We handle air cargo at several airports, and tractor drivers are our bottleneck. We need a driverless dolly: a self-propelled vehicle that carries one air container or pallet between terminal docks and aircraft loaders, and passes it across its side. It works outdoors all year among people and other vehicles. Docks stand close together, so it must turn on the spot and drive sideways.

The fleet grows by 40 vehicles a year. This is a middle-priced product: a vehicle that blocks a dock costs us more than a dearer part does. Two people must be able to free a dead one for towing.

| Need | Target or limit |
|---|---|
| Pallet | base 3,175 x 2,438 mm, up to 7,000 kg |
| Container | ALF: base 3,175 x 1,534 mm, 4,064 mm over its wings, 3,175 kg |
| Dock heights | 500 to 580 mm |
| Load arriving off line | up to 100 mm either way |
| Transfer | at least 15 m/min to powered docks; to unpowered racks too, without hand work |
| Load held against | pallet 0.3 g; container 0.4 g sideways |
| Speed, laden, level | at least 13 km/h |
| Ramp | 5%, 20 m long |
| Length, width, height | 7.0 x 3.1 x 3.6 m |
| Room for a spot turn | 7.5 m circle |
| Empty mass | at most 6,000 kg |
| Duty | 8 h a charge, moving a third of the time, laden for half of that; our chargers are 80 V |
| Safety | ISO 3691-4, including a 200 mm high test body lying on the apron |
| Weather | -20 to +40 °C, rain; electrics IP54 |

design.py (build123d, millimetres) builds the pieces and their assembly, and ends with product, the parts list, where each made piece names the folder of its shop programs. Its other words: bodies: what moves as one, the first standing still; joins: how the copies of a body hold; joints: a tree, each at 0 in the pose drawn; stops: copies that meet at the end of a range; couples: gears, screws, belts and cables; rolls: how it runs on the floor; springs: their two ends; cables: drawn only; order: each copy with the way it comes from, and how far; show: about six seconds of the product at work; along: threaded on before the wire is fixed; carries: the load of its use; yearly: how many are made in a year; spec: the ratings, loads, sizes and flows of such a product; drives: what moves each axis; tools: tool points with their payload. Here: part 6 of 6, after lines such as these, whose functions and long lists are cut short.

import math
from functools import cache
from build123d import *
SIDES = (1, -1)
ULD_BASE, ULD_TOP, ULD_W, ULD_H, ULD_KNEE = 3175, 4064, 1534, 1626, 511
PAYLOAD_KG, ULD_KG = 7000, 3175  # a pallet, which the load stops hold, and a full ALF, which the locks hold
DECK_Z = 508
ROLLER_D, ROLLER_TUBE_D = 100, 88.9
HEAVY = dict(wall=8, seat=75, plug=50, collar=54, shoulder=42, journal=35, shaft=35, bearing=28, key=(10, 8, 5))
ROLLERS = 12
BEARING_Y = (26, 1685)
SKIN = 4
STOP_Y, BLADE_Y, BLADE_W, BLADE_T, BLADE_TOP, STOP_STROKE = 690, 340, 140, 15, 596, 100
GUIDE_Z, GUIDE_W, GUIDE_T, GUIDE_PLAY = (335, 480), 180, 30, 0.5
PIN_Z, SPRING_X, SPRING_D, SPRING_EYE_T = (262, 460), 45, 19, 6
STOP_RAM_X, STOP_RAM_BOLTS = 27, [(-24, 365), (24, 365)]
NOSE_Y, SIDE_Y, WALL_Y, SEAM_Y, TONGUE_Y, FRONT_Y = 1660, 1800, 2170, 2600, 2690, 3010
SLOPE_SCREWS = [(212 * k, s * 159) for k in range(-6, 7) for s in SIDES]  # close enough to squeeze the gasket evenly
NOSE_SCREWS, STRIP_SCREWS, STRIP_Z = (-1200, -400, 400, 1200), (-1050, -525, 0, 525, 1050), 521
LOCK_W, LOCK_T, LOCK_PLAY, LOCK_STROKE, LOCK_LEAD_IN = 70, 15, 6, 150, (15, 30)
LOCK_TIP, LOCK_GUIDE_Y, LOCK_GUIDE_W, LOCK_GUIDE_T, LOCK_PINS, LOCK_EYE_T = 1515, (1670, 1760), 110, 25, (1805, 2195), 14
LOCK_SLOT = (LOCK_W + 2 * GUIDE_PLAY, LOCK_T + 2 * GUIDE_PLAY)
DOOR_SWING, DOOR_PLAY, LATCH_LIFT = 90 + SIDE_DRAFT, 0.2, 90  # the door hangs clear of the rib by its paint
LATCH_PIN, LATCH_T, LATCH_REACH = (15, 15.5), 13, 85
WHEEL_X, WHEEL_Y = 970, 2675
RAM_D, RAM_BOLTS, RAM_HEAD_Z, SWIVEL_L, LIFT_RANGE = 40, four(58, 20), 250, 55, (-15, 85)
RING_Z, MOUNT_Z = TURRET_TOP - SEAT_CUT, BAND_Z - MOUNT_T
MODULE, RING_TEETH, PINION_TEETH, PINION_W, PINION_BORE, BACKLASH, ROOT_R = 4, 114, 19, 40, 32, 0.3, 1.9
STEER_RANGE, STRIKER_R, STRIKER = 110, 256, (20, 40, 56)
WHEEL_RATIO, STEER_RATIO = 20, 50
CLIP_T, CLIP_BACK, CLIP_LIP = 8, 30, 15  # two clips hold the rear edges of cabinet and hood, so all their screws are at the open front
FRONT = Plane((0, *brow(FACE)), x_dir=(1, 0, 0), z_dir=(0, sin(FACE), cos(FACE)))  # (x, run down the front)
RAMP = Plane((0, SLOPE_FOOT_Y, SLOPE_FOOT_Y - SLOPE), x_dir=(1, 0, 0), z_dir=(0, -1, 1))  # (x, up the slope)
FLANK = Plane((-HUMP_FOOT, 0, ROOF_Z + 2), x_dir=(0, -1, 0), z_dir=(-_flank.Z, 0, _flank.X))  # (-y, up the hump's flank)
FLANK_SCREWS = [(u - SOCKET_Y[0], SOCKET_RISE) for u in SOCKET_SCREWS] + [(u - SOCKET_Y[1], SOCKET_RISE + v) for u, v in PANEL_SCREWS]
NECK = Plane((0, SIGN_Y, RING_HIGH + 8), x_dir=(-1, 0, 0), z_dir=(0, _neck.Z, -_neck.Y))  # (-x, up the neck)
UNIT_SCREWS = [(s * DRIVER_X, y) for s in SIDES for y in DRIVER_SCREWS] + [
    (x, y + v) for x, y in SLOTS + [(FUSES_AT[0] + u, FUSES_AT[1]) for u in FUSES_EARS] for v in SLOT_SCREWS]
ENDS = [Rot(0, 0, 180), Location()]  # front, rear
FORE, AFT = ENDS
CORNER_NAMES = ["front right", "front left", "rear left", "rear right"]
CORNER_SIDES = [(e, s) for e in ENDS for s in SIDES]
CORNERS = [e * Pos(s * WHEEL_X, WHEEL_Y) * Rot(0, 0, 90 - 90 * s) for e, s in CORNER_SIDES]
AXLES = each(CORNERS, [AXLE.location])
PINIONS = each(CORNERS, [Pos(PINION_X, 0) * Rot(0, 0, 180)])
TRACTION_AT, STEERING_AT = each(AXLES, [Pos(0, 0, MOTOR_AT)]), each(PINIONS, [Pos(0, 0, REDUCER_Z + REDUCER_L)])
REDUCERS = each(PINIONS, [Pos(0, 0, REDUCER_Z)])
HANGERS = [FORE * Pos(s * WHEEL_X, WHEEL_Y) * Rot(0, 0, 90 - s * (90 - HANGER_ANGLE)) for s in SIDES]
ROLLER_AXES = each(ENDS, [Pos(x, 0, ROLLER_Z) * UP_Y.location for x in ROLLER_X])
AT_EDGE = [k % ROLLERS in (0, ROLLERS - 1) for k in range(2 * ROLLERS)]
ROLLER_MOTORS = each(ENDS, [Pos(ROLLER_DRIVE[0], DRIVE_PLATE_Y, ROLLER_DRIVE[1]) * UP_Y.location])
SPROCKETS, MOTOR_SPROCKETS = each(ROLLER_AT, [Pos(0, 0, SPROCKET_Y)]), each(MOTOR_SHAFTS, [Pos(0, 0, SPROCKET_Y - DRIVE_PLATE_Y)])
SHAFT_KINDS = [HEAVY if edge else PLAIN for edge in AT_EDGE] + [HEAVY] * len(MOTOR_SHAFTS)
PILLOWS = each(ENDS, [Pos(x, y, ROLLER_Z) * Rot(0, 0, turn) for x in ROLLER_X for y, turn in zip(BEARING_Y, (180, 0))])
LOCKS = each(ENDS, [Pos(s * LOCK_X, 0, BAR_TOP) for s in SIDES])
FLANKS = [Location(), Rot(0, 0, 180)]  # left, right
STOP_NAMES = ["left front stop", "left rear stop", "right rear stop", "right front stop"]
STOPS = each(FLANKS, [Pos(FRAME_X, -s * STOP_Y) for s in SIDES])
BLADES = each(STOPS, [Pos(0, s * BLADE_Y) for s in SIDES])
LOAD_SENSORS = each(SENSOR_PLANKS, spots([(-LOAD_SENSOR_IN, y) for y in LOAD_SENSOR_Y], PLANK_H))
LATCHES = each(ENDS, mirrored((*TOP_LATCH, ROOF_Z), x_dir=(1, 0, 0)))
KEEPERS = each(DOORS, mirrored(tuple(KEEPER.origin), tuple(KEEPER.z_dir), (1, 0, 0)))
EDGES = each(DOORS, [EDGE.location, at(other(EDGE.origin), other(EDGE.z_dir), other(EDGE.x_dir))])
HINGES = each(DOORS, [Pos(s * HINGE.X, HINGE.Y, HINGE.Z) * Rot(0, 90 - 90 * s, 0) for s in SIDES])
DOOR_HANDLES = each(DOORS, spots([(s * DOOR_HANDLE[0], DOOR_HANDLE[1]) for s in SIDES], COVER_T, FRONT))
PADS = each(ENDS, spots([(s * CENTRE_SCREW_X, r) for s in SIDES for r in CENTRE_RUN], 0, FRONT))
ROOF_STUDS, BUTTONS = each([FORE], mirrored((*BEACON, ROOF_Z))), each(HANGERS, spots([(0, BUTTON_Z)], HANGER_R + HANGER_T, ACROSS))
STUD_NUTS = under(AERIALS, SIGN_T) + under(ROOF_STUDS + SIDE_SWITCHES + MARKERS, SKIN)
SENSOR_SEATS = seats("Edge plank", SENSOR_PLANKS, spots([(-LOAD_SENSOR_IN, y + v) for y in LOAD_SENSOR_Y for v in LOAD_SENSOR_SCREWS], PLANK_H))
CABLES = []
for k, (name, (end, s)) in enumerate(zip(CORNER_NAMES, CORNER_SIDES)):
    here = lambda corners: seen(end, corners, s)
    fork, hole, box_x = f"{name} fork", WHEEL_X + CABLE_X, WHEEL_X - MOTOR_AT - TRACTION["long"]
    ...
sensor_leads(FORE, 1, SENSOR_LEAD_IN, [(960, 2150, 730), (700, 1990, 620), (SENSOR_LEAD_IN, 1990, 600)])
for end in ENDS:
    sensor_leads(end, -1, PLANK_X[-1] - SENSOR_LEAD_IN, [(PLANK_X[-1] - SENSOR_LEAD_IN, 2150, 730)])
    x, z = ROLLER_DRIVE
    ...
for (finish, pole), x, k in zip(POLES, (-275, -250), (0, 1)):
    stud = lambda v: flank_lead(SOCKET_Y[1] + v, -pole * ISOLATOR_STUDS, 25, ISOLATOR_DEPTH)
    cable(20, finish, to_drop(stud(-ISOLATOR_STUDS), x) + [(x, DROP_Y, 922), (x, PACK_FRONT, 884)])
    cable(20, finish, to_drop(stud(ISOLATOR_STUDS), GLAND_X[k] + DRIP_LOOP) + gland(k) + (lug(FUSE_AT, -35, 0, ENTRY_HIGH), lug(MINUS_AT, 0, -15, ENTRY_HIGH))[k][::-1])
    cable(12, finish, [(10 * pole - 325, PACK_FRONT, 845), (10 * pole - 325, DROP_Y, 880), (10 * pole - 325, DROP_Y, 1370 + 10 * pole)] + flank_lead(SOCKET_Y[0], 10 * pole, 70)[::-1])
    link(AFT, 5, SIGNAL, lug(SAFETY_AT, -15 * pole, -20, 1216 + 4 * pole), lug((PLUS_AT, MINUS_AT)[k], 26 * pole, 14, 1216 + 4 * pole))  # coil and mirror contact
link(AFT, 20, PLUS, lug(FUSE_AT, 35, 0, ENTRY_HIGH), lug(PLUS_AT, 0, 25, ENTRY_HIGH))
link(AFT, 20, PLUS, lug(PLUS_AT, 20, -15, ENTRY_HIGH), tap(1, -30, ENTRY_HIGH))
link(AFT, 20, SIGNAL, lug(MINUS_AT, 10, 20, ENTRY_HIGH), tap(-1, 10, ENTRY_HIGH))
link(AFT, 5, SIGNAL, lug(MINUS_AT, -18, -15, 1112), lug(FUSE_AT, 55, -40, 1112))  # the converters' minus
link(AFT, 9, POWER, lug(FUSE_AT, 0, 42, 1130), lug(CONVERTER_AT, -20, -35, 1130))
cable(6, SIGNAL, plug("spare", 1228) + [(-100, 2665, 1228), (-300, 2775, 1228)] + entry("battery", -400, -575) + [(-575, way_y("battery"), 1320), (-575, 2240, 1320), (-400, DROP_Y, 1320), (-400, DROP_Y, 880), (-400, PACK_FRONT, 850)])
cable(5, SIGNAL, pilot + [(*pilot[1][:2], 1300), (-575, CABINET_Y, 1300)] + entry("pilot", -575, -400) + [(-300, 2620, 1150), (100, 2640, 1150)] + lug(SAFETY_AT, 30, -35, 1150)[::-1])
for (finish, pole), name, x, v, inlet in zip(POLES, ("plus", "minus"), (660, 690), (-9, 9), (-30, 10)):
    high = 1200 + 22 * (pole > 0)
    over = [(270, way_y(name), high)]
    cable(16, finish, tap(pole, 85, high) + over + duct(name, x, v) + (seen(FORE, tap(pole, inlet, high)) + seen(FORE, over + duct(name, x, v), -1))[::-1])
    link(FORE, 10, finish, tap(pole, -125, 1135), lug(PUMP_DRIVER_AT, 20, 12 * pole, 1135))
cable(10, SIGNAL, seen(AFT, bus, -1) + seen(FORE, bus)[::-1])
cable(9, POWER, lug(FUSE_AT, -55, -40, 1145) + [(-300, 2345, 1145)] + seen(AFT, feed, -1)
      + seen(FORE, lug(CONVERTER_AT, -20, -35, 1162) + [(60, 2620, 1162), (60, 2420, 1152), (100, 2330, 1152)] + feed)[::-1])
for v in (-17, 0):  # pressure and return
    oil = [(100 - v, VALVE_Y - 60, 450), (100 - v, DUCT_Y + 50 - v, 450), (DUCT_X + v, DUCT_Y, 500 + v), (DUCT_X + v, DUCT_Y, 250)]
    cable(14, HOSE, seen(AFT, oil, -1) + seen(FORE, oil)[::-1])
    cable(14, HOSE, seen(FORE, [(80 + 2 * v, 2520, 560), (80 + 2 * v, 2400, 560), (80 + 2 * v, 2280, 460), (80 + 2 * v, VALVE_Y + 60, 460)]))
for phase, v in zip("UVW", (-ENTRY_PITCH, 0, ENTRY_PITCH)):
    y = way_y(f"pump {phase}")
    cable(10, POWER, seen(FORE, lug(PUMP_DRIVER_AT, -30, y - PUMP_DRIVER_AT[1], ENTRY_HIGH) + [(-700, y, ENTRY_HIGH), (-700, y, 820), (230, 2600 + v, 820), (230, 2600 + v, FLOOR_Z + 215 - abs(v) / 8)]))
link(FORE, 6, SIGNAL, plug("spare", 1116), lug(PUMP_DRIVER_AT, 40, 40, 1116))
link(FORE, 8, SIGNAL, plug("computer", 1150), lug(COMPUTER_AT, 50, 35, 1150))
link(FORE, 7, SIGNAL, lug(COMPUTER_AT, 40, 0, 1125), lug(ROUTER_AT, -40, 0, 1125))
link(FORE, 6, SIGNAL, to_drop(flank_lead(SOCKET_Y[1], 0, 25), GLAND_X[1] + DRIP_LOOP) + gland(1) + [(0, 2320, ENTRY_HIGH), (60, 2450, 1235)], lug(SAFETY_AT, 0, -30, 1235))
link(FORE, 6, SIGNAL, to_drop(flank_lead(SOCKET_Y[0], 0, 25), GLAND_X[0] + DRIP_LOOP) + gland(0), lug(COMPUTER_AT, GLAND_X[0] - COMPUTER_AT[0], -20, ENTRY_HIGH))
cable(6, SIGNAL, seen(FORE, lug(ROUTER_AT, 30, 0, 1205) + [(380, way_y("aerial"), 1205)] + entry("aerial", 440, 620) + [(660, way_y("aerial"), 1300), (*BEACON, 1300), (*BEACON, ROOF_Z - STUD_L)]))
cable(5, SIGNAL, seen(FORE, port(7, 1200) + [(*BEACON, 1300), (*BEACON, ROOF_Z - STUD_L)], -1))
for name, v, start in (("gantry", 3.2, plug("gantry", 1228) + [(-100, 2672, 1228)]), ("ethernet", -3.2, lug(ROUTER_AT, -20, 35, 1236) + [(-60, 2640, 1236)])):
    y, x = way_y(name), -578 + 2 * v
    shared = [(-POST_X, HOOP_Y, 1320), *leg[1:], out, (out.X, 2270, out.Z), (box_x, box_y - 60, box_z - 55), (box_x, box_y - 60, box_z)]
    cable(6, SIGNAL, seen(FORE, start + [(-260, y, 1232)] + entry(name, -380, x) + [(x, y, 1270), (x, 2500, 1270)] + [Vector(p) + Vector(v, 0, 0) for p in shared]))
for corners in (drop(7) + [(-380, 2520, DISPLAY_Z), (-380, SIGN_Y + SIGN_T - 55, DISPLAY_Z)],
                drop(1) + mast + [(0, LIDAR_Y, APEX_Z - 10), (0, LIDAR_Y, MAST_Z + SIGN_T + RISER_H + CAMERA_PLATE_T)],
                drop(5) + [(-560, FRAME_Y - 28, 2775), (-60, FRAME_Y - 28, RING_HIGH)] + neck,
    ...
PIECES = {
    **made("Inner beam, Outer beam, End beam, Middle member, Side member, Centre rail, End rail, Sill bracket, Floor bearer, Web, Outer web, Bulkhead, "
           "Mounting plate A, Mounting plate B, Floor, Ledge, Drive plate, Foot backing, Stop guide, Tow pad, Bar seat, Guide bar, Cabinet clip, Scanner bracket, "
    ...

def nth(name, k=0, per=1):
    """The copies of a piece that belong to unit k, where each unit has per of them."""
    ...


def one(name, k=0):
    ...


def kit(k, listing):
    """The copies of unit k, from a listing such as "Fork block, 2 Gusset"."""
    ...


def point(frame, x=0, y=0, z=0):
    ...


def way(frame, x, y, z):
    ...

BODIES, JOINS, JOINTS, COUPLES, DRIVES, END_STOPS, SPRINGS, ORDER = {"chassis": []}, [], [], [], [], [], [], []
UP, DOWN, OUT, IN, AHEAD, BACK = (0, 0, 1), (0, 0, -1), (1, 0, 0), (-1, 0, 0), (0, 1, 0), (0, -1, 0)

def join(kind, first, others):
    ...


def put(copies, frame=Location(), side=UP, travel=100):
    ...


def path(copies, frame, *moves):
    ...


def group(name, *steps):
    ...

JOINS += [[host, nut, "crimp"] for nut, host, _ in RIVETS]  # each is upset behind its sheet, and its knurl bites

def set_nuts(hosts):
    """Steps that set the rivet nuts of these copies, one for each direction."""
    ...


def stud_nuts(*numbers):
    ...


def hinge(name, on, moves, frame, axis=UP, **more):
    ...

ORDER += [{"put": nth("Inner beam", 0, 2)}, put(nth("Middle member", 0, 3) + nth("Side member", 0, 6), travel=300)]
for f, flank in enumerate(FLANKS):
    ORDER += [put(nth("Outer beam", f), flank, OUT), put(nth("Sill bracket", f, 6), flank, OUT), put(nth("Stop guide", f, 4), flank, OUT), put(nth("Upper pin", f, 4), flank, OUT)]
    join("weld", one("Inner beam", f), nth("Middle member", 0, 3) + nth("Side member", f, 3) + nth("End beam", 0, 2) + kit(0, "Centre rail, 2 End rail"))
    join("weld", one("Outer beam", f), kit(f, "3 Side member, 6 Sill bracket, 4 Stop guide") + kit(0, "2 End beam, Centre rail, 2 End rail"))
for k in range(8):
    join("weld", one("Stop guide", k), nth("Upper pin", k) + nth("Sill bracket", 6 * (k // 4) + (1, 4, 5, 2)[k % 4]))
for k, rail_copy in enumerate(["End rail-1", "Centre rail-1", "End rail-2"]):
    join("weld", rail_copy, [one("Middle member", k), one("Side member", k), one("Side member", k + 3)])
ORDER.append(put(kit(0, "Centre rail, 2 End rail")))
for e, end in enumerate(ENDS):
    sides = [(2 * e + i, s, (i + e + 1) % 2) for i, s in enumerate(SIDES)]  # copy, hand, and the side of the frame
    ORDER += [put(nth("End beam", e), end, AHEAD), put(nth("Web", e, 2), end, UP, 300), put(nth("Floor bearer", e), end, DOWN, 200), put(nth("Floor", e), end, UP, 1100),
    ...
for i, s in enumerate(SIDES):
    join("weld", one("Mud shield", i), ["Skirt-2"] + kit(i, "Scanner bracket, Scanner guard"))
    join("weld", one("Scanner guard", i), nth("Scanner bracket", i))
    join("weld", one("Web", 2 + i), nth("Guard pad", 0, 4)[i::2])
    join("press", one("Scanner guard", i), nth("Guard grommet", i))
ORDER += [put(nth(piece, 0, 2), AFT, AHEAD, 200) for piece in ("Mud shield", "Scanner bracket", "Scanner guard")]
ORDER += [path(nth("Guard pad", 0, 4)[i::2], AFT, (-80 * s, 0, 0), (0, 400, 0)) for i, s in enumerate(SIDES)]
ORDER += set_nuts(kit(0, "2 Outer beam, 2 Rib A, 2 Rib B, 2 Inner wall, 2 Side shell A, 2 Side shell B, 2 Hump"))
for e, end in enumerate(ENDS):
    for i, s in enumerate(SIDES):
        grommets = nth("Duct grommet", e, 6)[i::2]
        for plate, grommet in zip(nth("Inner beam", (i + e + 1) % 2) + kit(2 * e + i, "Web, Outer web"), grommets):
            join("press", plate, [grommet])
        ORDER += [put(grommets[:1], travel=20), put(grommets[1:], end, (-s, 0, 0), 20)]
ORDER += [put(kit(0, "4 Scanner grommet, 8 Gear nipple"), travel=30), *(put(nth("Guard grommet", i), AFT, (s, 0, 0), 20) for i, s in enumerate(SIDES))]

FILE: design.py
# ---- Steering drives and wheel modules
for k, (name, corner, axle, pinion) in enumerate(zip(CORNER_NAMES, CORNERS, AXLES, PINIONS)):
    end, s = CORNER_SIDES[k]
    turret, fork, wheel = (f"{name} {part}" for part in ("turret", "fork", "wheel"))
    BODIES[turret] = kit(k, "Turret plate, Turret grommet, 2 Sleeve, 4 Bush, 4 Wiper, 2 Grease nipple, Striker, Lift cylinder, Hose swivel, 4 Cylinder bolt, "
                            "Leg valve, 2 Leg valve screw, Accumulator, Gear ring, Splash plate, 4 Splash screw, 8 Gear ring bolt")
    BODIES[fork] = kit(k, "Fork block, Fork cheek, 2 Gusset, 2 Rod socket, 2 Guide rod, 2 Rod bolt, Lift ram, Ram screw, Spindle, 8 Spindle bolt, "
                          "Traction stator, Traction brake, Traction encoder, 4 Traction motor screw")
    BODIES[wheel] = kit(k, "Hub, Wheel disc, Rim, Tyre band, Tyre, 8 Wheel bolt")
    BODIES[f"{name} traction rotor"] = kit(k, "Traction rotor, Sun shaft")
    BODIES[f"{name} pinion"] = kit(k, "Reducer output, Pinion, End plate, Pinion screw")
    BODIES[f"{name} steering rotor"] = kit(k, "Steering rotor, Reducer input")
    hinge(f"{name} steering", "chassis", turret, corner * Pos(0, 0, RING_Z + 23), range=[-STEER_RANGE, STEER_RANGE])
    # On the ground the wheel stays and the body rises; the "brake" of this axis is its seat valves
    JOINTS.append({"name": f"{name} height", "type": "slide", "on": turret, "moves": fork, "at": point(corner, z=RING_Z), "axis": DOWN, "range": list(LIFT_RANGE)})
    hinge(wheel, fork, wheel, axle, (0, 0, -s * (1 if end is AFT else -1)))
    hinge(f"{name} traction rotor", fork, f"{name} traction rotor", TRACTION_AT[k], (0, 0, -s * (1 if end is AFT else -1)))
    hinge(f"{name} pinion", "chassis", f"{name} pinion", REDUCERS[k])
    hinge(f"{name} steering rotor", "chassis", f"{name} steering rotor", STEERING_AT[k])
    END_STOPS += [{"joint": f"{name} height", "at": v, "between": kit(k, "Lift ram, Lift cylinder")} for v in LIFT_RANGE]
    COUPLES += [{"follows": f"{name} pinion", "drive": f"{name} steering", "ratio": -RING_TEETH / PINION_TEETH, "between": kit(k, "Pinion, Gear ring")},
                {"follows": f"{name} steering rotor", "drive": f"{name} pinion", "ratio": STEER_RATIO, "between": kit(k, "Reducer input, Reducer output"), "unit": True},
                {"follows": f"{name} traction rotor", "drive": wheel, "ratio": -WHEEL_RATIO, "between": kit(k, "Sun shaft, Hub"), "unit": True}]
    DRIVES += [{"joint": f"{name} steering", "by": kit(k, "Steering stator, Steering rotor"), "rated": 1900, "peak": 2500, "speed": 40, "brake": True},
               {"joint": f"{name} height", "by": kit(k, "Lift cylinder, Lift ram"), "rated": 55000, "peak": 61000, "speed": 13, "brake": True},
               {"joint": wheel, "by": kit(k, "Traction stator, Traction rotor"), "rated": 280, "peak": 850, "speed": 940, "brake": True}]
    join("weld", one("Fork block", k), kit(k, "Fork cheek, 2 Gusset, 2 Rod socket"))
    join("weld", one("Fork cheek", k), kit(k, "2 Gusset"))
    join("weld", one("Turret plate", k), kit(k, "2 Sleeve, Striker"))
    join("weld", one("Rim", k), nth("Wheel disc", k))
    join("press", one("Rim", k), nth("Tyre band", k))
    join("press", one("Turret plate", k), nth("Turret grommet", k))
    bushes, wipers = nth("Bush", k, 4), nth("Wiper", k, 4)
    for i, sleeve in enumerate(nth("Sleeve", k, 2)):
        join("press", sleeve, bushes[i::2])
        join("press", one("Rod socket", 2 * k + i), nth("Guide rod", 2 * k + i))
    JOINS += [[bush, wiper, "press"] for bush, wiper in zip(bushes, wipers)]
    drive = group(f"{name} steering drive", {"put": kit(k, "Steering reducer, Reducer output, Reducer input")}, put(nth("Adapter", k), side=DOWN, travel=120),
                  put(nth("Reducer screw", k, 4), travel=200), put(nth("Pinion", k), side=DOWN), put(nth("End plate", k), side=DOWN), put(nth("Pinion screw", k), side=DOWN),
                  put(kit(k, "Steering stator, Steering rotor, Steering brake, Steering encoder")), put(nth("Steering motor screw", k, 4), travel=300))
    ORDER += [path(drive, end, (0, 0, 95), (170 * s, 0, 0), (0, 600, 0)), path(nth("Adapter bolt", k, 4), end, (0, 0, 520), (150 * s, 0, 0), (0, 700, 0)),
              path(nth("Junction box", k), end, (0, 0, 40), (0, 900, 0)), put(nth("Junction screw", k, 2), travel=40)]
    tyred = group(wheel, {"put": nth("Rim", k)}, put(nth("Wheel disc", k), corner, OUT, 150), put(kit(k, "Tyre band, Tyre"), corner, OUT, 250))
    spring = group(f"{name} spring", {"put": nth("Leg valve", k)}, put(nth("Accumulator", k), side=DOWN))
    head = group(turret, {"put": nth("Turret plate", k)}, put(kit(k, "2 Sleeve, Striker")), put(bushes[:2], side=DOWN, travel=130), put(bushes[2:]),
                 put(wipers[:2], side=DOWN), put(wipers[2:]), put(nth("Grease nipple", k, 2), corner, OUT), put(nth("Turret grommet", k)),
                 put(kit(k, "Gear ring, Inner ring"), travel=320), put(nth("Gear ring bolt", k, 8), side=DOWN), put(nth("Splash plate", k), side=DOWN), put(nth("Splash screw", k, 4), side=DOWN),
                 put(kit(k, "Lift cylinder, Lift ram"), travel=360), put(nth("Cylinder bolt", k, 4), travel=320), put(nth("Hose swivel", k)),
                 put(spring, corner, OUT, 200), put(nth("Leg valve screw", k, 2), corner, OUT, 120))
    module = group(f"{name} module", {"put": nth("Fork block", k)}, put(nth("Fork cheek", k), side=DOWN), *(put(nth("Gusset", 2 * k + i), corner, (0, t, 0)) for i, t in enumerate(SIDES)),
                   put(nth("Rod socket", k, 2)), put(nth("Guide rod", k, 2)), put(nth("Rod bolt", k, 2), side=DOWN), put(head, travel=450), put(nth("Ram screw", k), side=DOWN),
                   put(kit(k, "Spindle, Hub, Sun shaft"), corner, OUT, 300), put(nth("Spindle bolt", k, 8), corner, IN),
                   put(kit(k, "Traction stator, Traction rotor, Traction brake, Traction encoder"), corner, IN, 150), put(nth("Traction motor screw", k, 4), corner, IN, 220),
                   put(tyred, corner, OUT, 300), put(nth("Wheel bolt", k, 8), corner, OUT, 150))
    ORDER += [put(module, side=DOWN, travel=1000), path(nth("Inner ring bolt", k, 8), end, (0, 0, 420), (0, 700, 0)), put(nth("Limit switch", k, 2), travel=60)]

# ---- Roller deck. Each roller is welded and its journals are ground; then rubber sheet is wound on the blasted, primed tube and vulcanised
SPROCKET_COPIES = [one("Drive sprocket" if kind is HEAVY else "Sprocket", SHAFT_KINDS[:k].count(kind)) for k, kind in enumerate(SHAFT_KINDS)]
for e, (zone, end) in enumerate(zip(("front", "rear"), ENDS)):
    chains = kit(e, f"{ROLLERS - 2} Chain, 2 Drive chain")
    for k in range(e * ROLLERS, (e + 1) * ROLLERS):
        name = f"roller {k + 1}"
        j = AT_EDGE[:k].count(AT_EDGE[k])  # its number among the rollers of its kind
        names = ("Edge tube, 2 Edge disc, 2 Edge bearing, Inner edge stub, Outer edge stub, Edge key" if AT_EDGE[k] else
                 "Roller tube, 2 Roller disc, 2 Bearing insert, Inner stub, Outer stub, Key")
        tube, *ends, key = kit(j, names)
        discs, rings, stubs = ends[:2], ends[2:4], ends[4:]
        BODIES[name] = [tube, *ends, key, SPROCKET_COPIES[k]] + kit(k, "Lagging, Sprocket screw")
        hinge(name, "chassis", name, Pos(*point(ROLLER_AXES[k], z=BEARING_Y[0])), AHEAD)
        driver, mate = (f"roller {k + 2}", k + 1) if k % ROLLERS < ROLLERS - 2 else (f"{zone} rollers", 2 * ROLLERS + e)
        COUPLES.insert(12, {"follows": name, "drive": driver, "between": [SPROCKET_COPIES[k], SPROCKET_COPIES[mate]], "belt": chains[k % ROLLERS]})
        for disc, ring, shaft in zip(discs, rings, stubs):
            join("weld", disc, [tube, shaft])
            join("press", shaft, [ring])
        join("overmould", one("Lagging", k), [tube])
        bearings = [[ring, housing] for ring, housing in zip(rings, nth("Pillow block", j, 2))]
        if AT_EDGE[k]:
            for i, (housing, race) in enumerate(zip(nth("Edge block", j, 2), nth("Edge race", j, 2))):
                join("press", housing, [race])
                bearings[i] = group(f"{name} bearing {i + 1}", {"put": [housing]}, put([rings[i], race], PILLOWS[2 * k + i], BACK, 50))
        roller = group(name, {"put": [tube]}, put(discs[:1], end, BACK), put(discs[1:], end, AHEAD), put(stubs[:1], end, BACK), put(stubs[1:], end, AHEAD),
                       {"put": nth("Lagging", k), "in_place": "wound"}, put(bearings[0], end, BACK), put(bearings[1], end, AHEAD, 150),
                       put([key], SPROCKETS[k], OUT, 40), put([SPROCKET_COPIES[k]], end, AHEAD), put(nth("Sprocket screw", k), SPROCKETS[k], OUT, 40))
        ORDER.append(put(roller, travel=300))
    k = 2 * ROLLERS + e
    BODIES[f"{zone} rollers"] = [one("Roller motor shaft", e), SPROCKET_COPIES[k], one("Sprocket screw", k)]
    hinge(f"{zone} rollers", "chassis", f"{zone} rollers", Pos(*point(ROLLER_MOTORS[e])), AHEAD)
    DRIVES.append({"joint": f"{zone} rollers", "by": kit(e, "Roller motor, Roller motor shaft"), "rated": 160, "peak": 240, "speed": 344, "brake": True})
    motor = group(f"{zone} roller drive", {"put": kit(e, "Roller motor, Roller motor shaft")}, put([SPROCKET_COPIES[k]], end, BACK), put(nth("Sprocket screw", k), MOTOR_SPROCKETS[e], OUT, 40))
    ORDER += [put(nth("Bearing bolt", e, 4 * ROLLERS)), path(motor, end, (0, 0, 45), (0, -380, 0), (0, 0, 300)),
              put(nth("Roller motor screw", e, 4), end, BACK, 50),
              *({"put": [loop], "in_place": "wound"} for loop in chains)]  # each is laid round and closed with a link
ORDER += [put(kit(0, f"{ROLLERS - 4} Plank, 3 Edge plank"), travel=60), put(nth("Plank screw", 0, 3 * (ROLLERS - 1))), *set_nuts(nth("Edge plank", 0, 3)),
          put(nth("Load sensor", 0, len(LOAD_SENSORS))), put(nth("Load sensor screw", 0, len(SENSOR_SEATS)))]

# ---- Load stops and sills
for k, (name, stop) in enumerate(zip(STOP_NAMES, STOPS)):
    BODIES[name] = kit(k, "Stop blade, 2 Lower pin, Stop rod, Stop rod screw") + nth("Spring screw", k, 4)[::2]
    JOINTS.append({"name": name, "type": "slide", "on": "chassis", "moves": name, "at": point(stop, STOP_RAM_X, 0, 400), "axis": DOWN, "range": [0, STOP_STROKE]})
    END_STOPS += [{"joint": name, "at": v, "between": kit(k, "Stop rod, Stop cylinder")} for v in (0, STOP_STROKE)]
    DRIVES.append({"joint": name, "by": kit(k, "Stop cylinder, Stop rod"), "rated": 3200, "peak": 3200, "speed": 70})  # at 16 MPa
    SPRINGS += [{"copy": one("Stop spring", b), "from": ["chassis", point(BLADES[b], SPRING_X, 0, PIN_Z[1])], "to": [name, point(BLADES[b], SPRING_X, 0, PIN_Z[0])]} for b in (2 * k, 2 * k + 1)]
    join("weld", one("Stop blade", k), nth("Lower pin", k, 2))
    blade = group(name, {"put": nth("Stop blade", k)}, put(nth("Lower pin", k, 2), stop, OUT))
    ORDER += [put(blade, side=DOWN, travel=450), put(kit(k, "Stop cylinder, Stop rod"), stop, OUT), put(kit(k, "2 Stop cylinder screw, Stop rod screw"), stop, OUT),
              put(nth("Stop spring", k, 2), stop, OUT), put(nth("Spring screw", k, 4), stop, OUT)]
for f, flank in enumerate(FLANKS):
    join("weld", one("Sill", f), nth("Buffer backing", f, 2))
    sill = group(f"sill {f + 1}", {"put": nth("Sill", f)}, put(nth("Buffer backing", f, 2), flank, OUT))
    ORDER += [put(sill, travel=400), put(nth("Buffer", f, 2), flank, OUT), put(kit(f, "8 Sill screw, 4 Buffer bolt"), flank, OUT)]

# ---- Hydraulics, battery and cabinets
for e, (zone, end) in enumerate(zip(("front", "rear"), ENDS)):
    heavy, bolts = ("Power pack", "Power pack bolt") if end is FORE else ("Battery", "Battery bolt")
    units = ("Safety controller, Navigation computer, Radio router, Pump driver", "Safety module, Main fuse, 2 Contactor")[e]
    join("press", one("Cabinet", e), nth("Standoff", e, 4))
    join("weld", one("Cabinet", e), nth("Cabinet back", e))
    glands = nth(("Lead grommet", "Cabinet grommet")[e], 0, 2)
    join("press", one("Cabinet back", e), glands)
    join("glue", one("Cabinet", e), nth("Front seal", e))
    join("glue", one("Cabinet hood", e), kit(e, "Back seal, 2 Side seal"))
    hood = group(f"{zone} hood", {"put": nth("Cabinet hood", e)}, put(nth("Back seal", e), side=DOWN, travel=260), put(nth("Side seal", e, 2), side=DOWN, travel=260), *set_nuts(nth("Cabinet hood", e)),
                 put(nth("Air filter", e, 2), end, AHEAD), put(nth("Vent screw", 2 + e, 4), end, AHEAD))
    cabinet = group(f"{zone} cabinet", {"put": nth("Cabinet", e)}, put(nth("Cabinet back", e), travel=260), *set_nuts(kit(e, "Cabinet, Cabinet back")), put(nth("Front seal", e), travel=260),
                    put(nth("Cabinet fan", e, 2) + glands, end, BACK), put(nth("Vent screw", e, 4), end, BACK),
                    put(nth("Standoff", e, 4), side=DOWN), put(nth("Interface board", e)), put(nth("Board screw", e, 4)),
                    put(kit(e, "2 Corner driver, Roller driver, Converter, Fuse block") + kit(0, units), travel=260), put(nth("Unit screw", e, len(UNIT_SCREWS)), travel=260),
                    *(put(copies, end, (s, 0, 0)) for i, s in enumerate(SIDES) for copies in (nth(f"Entry plate {'ABCD'[2 * e + i]}"), nth("Entry screw", 2 * e + i, 2))))
    ORDER += [path(nth("Valve block", e), end, (0, 0, 20), (0, 1100, 0)), path(nth(heavy), end, (0, 0, 5), (0, 900, 0)), put(nth("Valve screw", e, 2) + nth(bolts, 0, 4), side=DOWN),
              path(cabinet, end, (0, CLIP_LIP + 2, 0), (0, 0, 10), (0, 900, 0)), put(nth("Cabinet bolt", e, 2), travel=450),
              path(hood, end, (0, CLIP_LIP + 2, 0), (0, 0, 8), (0, 900, 0)), put(nth("Hood screw", e, 2), travel=200)]
join("weld", "Guard plate-1", nth("Guard bar", 0, 2))
guard = group("battery guard", {"put": nth("Guard plate")}, put(nth("Guard bar", 0, 2), FRONT.location, DOWN))
ORDER += [put(guard, FRONT.location, travel=150), put(nth("Guard bolt", 0, 8), FRONT.location)]

# ---- Gantry: MAG-welded in a jig, powder-coated, then bolted on
join("weld", "Hoop-1", kit(0, "2 Foot, 2 Rung, Tie tube, Wing A, Wing B, Stay A, Stay B, Top ring, Diagonal, Upper diagonal, Lower diagonal, Sign panel"))
join("weld", "Diagonal-1", kit(0, "Upper diagonal, Lower diagonal"))
join("weld", "Top ring-1", kit(0, "2 Strut, 2 Aerial tray, Sign panel"))
for i, hand in enumerate("AB"):
    join("weld", f"Post {hand}-1", kit(i, "Foot, Rung, Strut") + kit(0, f"Wing {hand}, Stay {hand}"))
    join("weld", one("Strut", i), kit(0, f"Wing {hand}, Sign panel"))
    join("weld", one("Rung", i), nth("Hook", i))
    join("weld", f"Wing {hand}-1", nth("Wing tab", i))
join("glue", "Top ring-1", nth("Light strip", 0, 2))
join("clamp", "Rung-2", ["Remote control-1"])
for plate, grommet in zip(("Foot backing-2", "Hoop-1", "Sign panel-1", "Sign panel-1"), kit(0, "Gantry grommet, Hoop grommet, 2 Sensor grommet")):
    join("press", plate, [grommet])
gantry = group("gantry", {"put": nth("Hoop")}, *(path(nth(brace), FORE, (0, 0, -700), (0, -100, 0)) for brace in ("Upper diagonal", "Diagonal", "Lower diagonal", "Tie tube")),
               put(nth("Rung", 0, 2), FORE, AHEAD), put(nth("Hook", 0, 2)), put(kit(0, "Stay A, Stay B"), FORE, AHEAD), put(kit(0, "Post A, Post B"), FORE, AHEAD), put(nth("Strut", 0, 2)),
               put(nth("Wing A"), FORE, OUT), put(nth("Wing B"), FORE, IN), *(put(nth("Wing tab", i), FORE, (s, 1, 0)) for i, s in enumerate(SIDES)),
               put(nth("Top ring")), put(nth("Aerial tray", 0, 2), side=DOWN), put(nth("Sign panel"), FORE, (0, 1, 1)), put(nth("Foot", 0, 2), side=DOWN),
               *set_nuts(kit(0, "Sign panel, 2 Aerial tray")), put(nth("Hoop grommet"), FORE, AHEAD, 20))
ORDER += [put(gantry, travel=200), put(nth("Foot bolt", 0, 8)), put(kit(0, "Gantry grommet, Sensor grommet"), side=DOWN, travel=40),
          put(nth("Display"), FORE, AHEAD), put(nth("Display screw", 0, 4), FORE, AHEAD),
          put(nth("Sensor grommet", 1), FORE * NECK.location, travel=20), put(nth("Lidar riser")), put(nth("Camera plate")), put(nth("Lidar")), put(nth("Lidar screw", 0, 2), side=DOWN),
          put(nth("Camera"), FORE, AHEAD), put(nth("Camera screw", 0, 2), travel=150),
          put(kit(0, "2 GNSS aerial, Light bar, Beacon base, Beacon lens, Radio aerial")), put(nth("Light bar screw", 0, 2)),
          *stud_nuts(*range(4)), put(nth("Gantry switch"), side=DOWN, travel=40), put(nth("Junction screw", 4, 2), side=DOWN, travel=40), put(nth("Remote control"), travel=60),
          *(put(nth("Light strip", i), FORE, (s, 1, 0)) for i, s in enumerate(SIDES))]

# ---- Container locks
LOCK_NAMES = [f"{name} lock" for name in CORNER_NAMES]
for k, (name, lock) in enumerate(zip(LOCK_NAMES, LOCKS)):
    BODIES[name] = kit(k, "Lock bolt, Lock rod") + nth("Lock screw", 2 * k)
    JOINTS.append({"name": name, "type": "slide", "on": "chassis", "moves": name, "at": point(lock, 0, LOCK_GUIDE_Y[0], LOCK_SLOT[1] / 2), "axis": way(lock, *AHEAD), "range": [0, LOCK_STROKE]})
    END_STOPS += [{"joint": name, "at": v, "between": kit(k, "Lock rod, Lock actuator")} for v in (0, LOCK_STROKE)]
    DRIVES.append({"joint": name, "by": kit(k, "Lock actuator, Lock rod"), "rated": 300, "peak": 400, "speed": 15, "brake": True})
    join("weld", one("Guide bar", k // 2), nth("Lock guide", k))
    ORDER += [path(kit(k, "Lock actuator, Lock rod"), lock, (0, 0, 20), (0, -700, 0)), path(nth("Lock screw", 2 * k + 1), lock, (0, 0, 90), (0, -700, 0))]

# ---- Scanners, noses, hatches, covers and lamps
for i, hanger in enumerate(HANGERS):
    unit = group(f"{CORNER_NAMES[i]} scanner", {"put": nth("Scanner hanger", i)}, put(nth("Stop button", i), hanger, OUT), put(nth("Button nut", i), hanger, IN, 40),
                 put(nth("Scanner", i), side=DOWN), put(nth("Scanner screw", i, 2), side=DOWN, travel=130))
    ORDER += [put(unit, side=DOWN, travel=450), put(nth("Hanger bolt", i, 2), side=DOWN, travel=40)]
ORDER += [put(nth("Scanner", 1, 2), side=DOWN), put(nth("Scanner screw", 1, 4), side=DOWN, travel=130), put(kit(0, "2 Blanking plug, 10 Roof plug"))]
for i, (s, hand) in enumerate(zip(SIDES, "AB")):
    join("snap", one(f"Side shell {hand}", 1), nth("Blanking plug", i) + nth("Roof plug", 0, 10)[i::2])
    join("snap", one(f"Side shell {hand}", 0), nth("Stud plug", i))
    ORDER += [put(nth("Rear stop switch", i) + nth("Side marker", 2 + i), AFT, (s, 0, 0)), put(kit(i, "Stud plug, Side marker"), FORE, (s, 0, 0))]
ORDER += stud_nuts(*range(4, len(STUD_NUTS)))
for e, (zone, end) in enumerate(zip(("front", "rear"), ENDS)):
    face = end * FRONT.location
    join("weld", one("Nose", e), nth("Nose cheek", e, 2))
    JOINS += [[*kit(2 * e + i, "Nose cheek, Nose cap"), "weld"] for i in range(2)]
    join("snap", one("Skirt", e), nth("Skirt plug", e))
    nose = group(f"{zone} nose", {"put": nth("Nose", e)}, *(put(nth(piece, 2 * e + i), end, (s, -away, 0)) for i, s in enumerate(SIDES) for piece, away in (("Nose cheek", 1), ("Nose cap", 0))),
                 *set_nuts(nth("Nose cap", e, 2)))
    join("glue", one("Lid", e), nth("Lid gasket", e))
    lid = group(f"{zone} lid", {"put": nth("Lid", e)}, put(nth("Handle", e)), put(kit(e, "2 Handle screw, Lid gasket"), side=DOWN))
    join("glue", one("Slope cover", e), nth("Slope gasket", e))
    join("glue", one("Hump flange", e), nth("Hump gasket", e))
    slope = group(f"{zone} slope cover", {"put": nth("Slope cover", e)}, put(nth("Slope gasket", e), end * RAMP.location, DOWN))
    bar = group(f"{zone} guide bar", {"put": nth("Guide bar", e)}, put(nth("Lock guide", e, 2)))
    ORDER += [put(bar, travel=250), put(nth("Bar bolt", e, 4), travel=250), put(nose, end, (0, -1, 1), 250), put(nth("Guide strip", e)), put(nth("Strip screw", e, 5), end, BACK),
              *(put(nth("Side screw", 2 * e + i) + nth("Side screw", 4 + 2 * e + i), end, (s, 0, 0)) for i, s in enumerate(SIDES)),
              put(nth("Lock bolt", e, 2), end, BACK, 250), put(nth("Lock screw", e, 4)[::2], side=DOWN, travel=40),
              put(slope, end * RAMP.location), put(kit(e, f"4 Nose screw, {len(SLOPE_SCREWS)} Slope screw"), end * RAMP.location),
              put(kit(e, "8 Tow screw, Skirt plug"), end, AHEAD), put(nth("Hatch", e, 2), end, BACK), *set_nuts(nth("Hatch", e, 2)),
              put(kit(e, "2 Fan, 8 Hatch screw"), end, BACK), put(nth("Fan screw", e, 4), end, BACK), put(kit(0, ("Service socket, Key switch", "Charge socket, Isolator")[e]), end * FLANK.location),
              put(nth("Socket screw", e, len(FLANK_SCREWS)), end * FLANK.location, travel=40), put(lid), put(nth("Lid screw", e, 8)),
              put(nth("Hump gasket", e), end, AHEAD), put(nth("Cover pad", e, 4), face), put(nth("Centre cover", e), end, (0, 1, 0.3), 400), put(nth("Cover washer", e, 4), face), put(nth("Cover screw", e, 4), face)]
    for i, (s, hand) in enumerate(zip(SIDES, "AB")):
        k, cover = 2 * e + i, one(f"Corner cover {hand}", e)
        join("press", cover, nth("Head lamp ring", k))
        join("snap", cover, nth("Indicator", k))
        door, handle, latch = (f"{CORNER_NAMES[k]} {part}" for part in ("door", "handle", "latch"))
        keeper_washer, cam_washer = (nth("Cover washer", len(PADS) + k + i) for i in (0, len(KEEPERS)))
        BODIES[door] = [cover] + keeper_washer + kit(k, "Head lamp ring, Head lamp, Indicator, Keeper, Keeper nut, Door leaf, Edge clamp, 3 Edge screw, Handle case, Handle nut")
        BODIES[handle] = cam_washer + kit(k, "Door handle, Door cam, Cam screw")
        BODIES[latch] = nth("Latch", k)
        hinge(latch, "chassis", latch, LATCHES[k] * Pos(0, *LATCH_PIN), OUT, range=[0, LATCH_LIFT], holds_by="hand")
        END_STOPS += [{"joint": latch, "at": v, "between": kit(k, "Latch, Latch base")} for v in (0, LATCH_LIFT)]
        hinge(door, "chassis", door, HINGES[k], DOWN, range=[0, DOOR_SWING], after={handle: 90, latch: LATCH_LIFT}, holds_by=[one("Door cam", k), one(f"Rib {hand}", e)])
        hinge(handle, door, handle, DOOR_HANDLES[k], (0, 0, -s), range=[0, 90], holds_by="hand")
        END_STOPS += [{"joint": door, "at": DOOR_SWING, "between": kit(k, "Door leaf, Fixed leaf")}, *({"joint": handle, "at": v, "between": kit(k, "Door handle, Handle case")} for v in (0, 90))]
        lit = group(door, {"put": [cover]}, put(kit(k, "Head lamp ring, Head lamp, Indicator"), face), put(nth("Keeper", k), KEEPERS[k]),
                    put(keeper_washer, KEEPERS[k], DOWN, 30), put(nth("Keeper nut", k), KEEPERS[k], DOWN, 30), put(kit(k, "Handle case, Door handle"), face),
                    *(put(copies, face, DOWN, 30) for copies in (nth("Handle nut", k), nth("Door cam", k), cam_washer, nth("Cam screw", k))),
                    put(nth("Edge clamp", k), EDGES[k], DOWN, 30), put(kit(k, "Fixed leaf, Door leaf"), EDGES[k]), put(nth("Edge screw", k, 3), EDGES[k]))
        ORDER += [path(lit, end, (30 * s, 0, 0), (0, 500, 0)), put(nth("Hinge screw", k, 3), end, (s, 0, 0)), put(kit(k, "Latch base, Latch")), put(nth("Latch screw", k))]

RELEASED = {name: STOP_STROKE for name in STOP_NAMES[:2]} | {name: LOCK_STROKE for name in LOCK_NAMES}
BODIES["container"] = kit(0, "Container, Curtain, Net, Pouch")
JOINTS.append({"name": "load", "type": "slide", "on": "chassis", "moves": "container", "at": [0, 0, DECK_Z], "axis": OUT, "range": [0, 2200], "loose": True,
               "after": RELEASED})
ORDER.append(put(BODIES["container"], travel=1200) | {"aside": {copy: way(lock, 0, LOCK_STROKE, 0) for name, lock in zip(LOCK_NAMES, LOCKS) for copy in BODIES[name]}})


def all_corners(axis, values):
    return {f"{name} {axis}": v for name, v in zip(CORNER_NAMES, values)}


SPOT_TURN, ROLLER_TURN = round(math.degrees(math.atan2(WHEEL_Y, WHEEL_X))), 1080

product = {
    "name": "Driverless air-cargo dolly",
    "yearly": 40,
    "pieces": PIECES,
    "bodies": BODIES,
    "joins": JOINS,
    "joints": JOINTS,
    "stops": END_STOPS,
    "couples": COUPLES,
    "springs": SPRINGS,
    "drives": DRIVES,
    "rolls": {"along": [0, -1, 0], "wheels": [[f"{name} wheel", one("Tyre", k)] for k, name in enumerate(CORNER_NAMES)]},
    "tools": [{"on": "Centre rail-1", "at": [0, 0, DECK_Z], "payload_kg": PAYLOAD_KG}],
    "carries": [{"on": nth("Lagging", 0, 2 * ROLLERS), "newtons": round(PAYLOAD_KG * 9.81)}],
    "cables": CABLES,
    "order": ORDER,
    "show": [
        {"move": {"roll": 1200}, "seconds": 1.5},
        {"move": all_corners("steering", [SPOT_TURN, -SPOT_TURN, SPOT_TURN, -SPOT_TURN]), "seconds": 0.8},
        {"move": all_corners("steering", [90] * 4), "seconds": 0.8},
        {"move": all_corners("height", [LIFT_RANGE[0]] * 4) | RELEASED, "seconds": 1},
        {"move": {"front rollers": ROLLER_TURN, "rear rollers": ROLLER_TURN, "load": round(math.radians(ROLLER_TURN) * ROLLER_D / 2)}, "seconds": 1.5},
        {"move": {"front rollers": 0, "rear rollers": 0, "load": 0}, "seconds": 1},
        {"move": all_corners("steering", [0] * 4) | all_corners("height", [0] * 4) | {name: 0 for name in RELEASED}, "seconds": 1},
    ],
    "spec": {"grams": 4500000, "size": [2800, 6230, 3230], "volts": 80, "ip": 54, "run_hours": 8,
             # the payload at 0.3 g, against one side's stops and against the front guide; a full ALF at 0.4 g against two locks; a hand on a stop button
             "loads": [{"on": "Stop blade-1", "newtons": round(0.3 * 9.81 * PAYLOAD_KG / 2), "way": OUT, "at": point(BLADES[0], GUIDE_PLAY, 0, DECK_Z + 20)},
                       {"on": "Guide bar-1", "newtons": round(0.3 * 9.81 * PAYLOAD_KG), "way": BACK, "at": point(FORE, 0, NOSE_Y + SKIN, STRIP_Z)},
                       {"on": "Lock bolt-1", "newtons": round(0.4 * 9.81 * ULD_KG / 2), "way": way(LOCKS[0], *OUT), "at": point(LOCKS[0], -LOCK_W / 2, ULD_BASE / 2 - 20, LOCK_SLOT[1] / 2)},
                       {"on": "Stop button-1", "newtons": 300, "way": way(BUTTONS[0], *DOWN), "at": point(BUTTONS[0], z=49)}]},
}
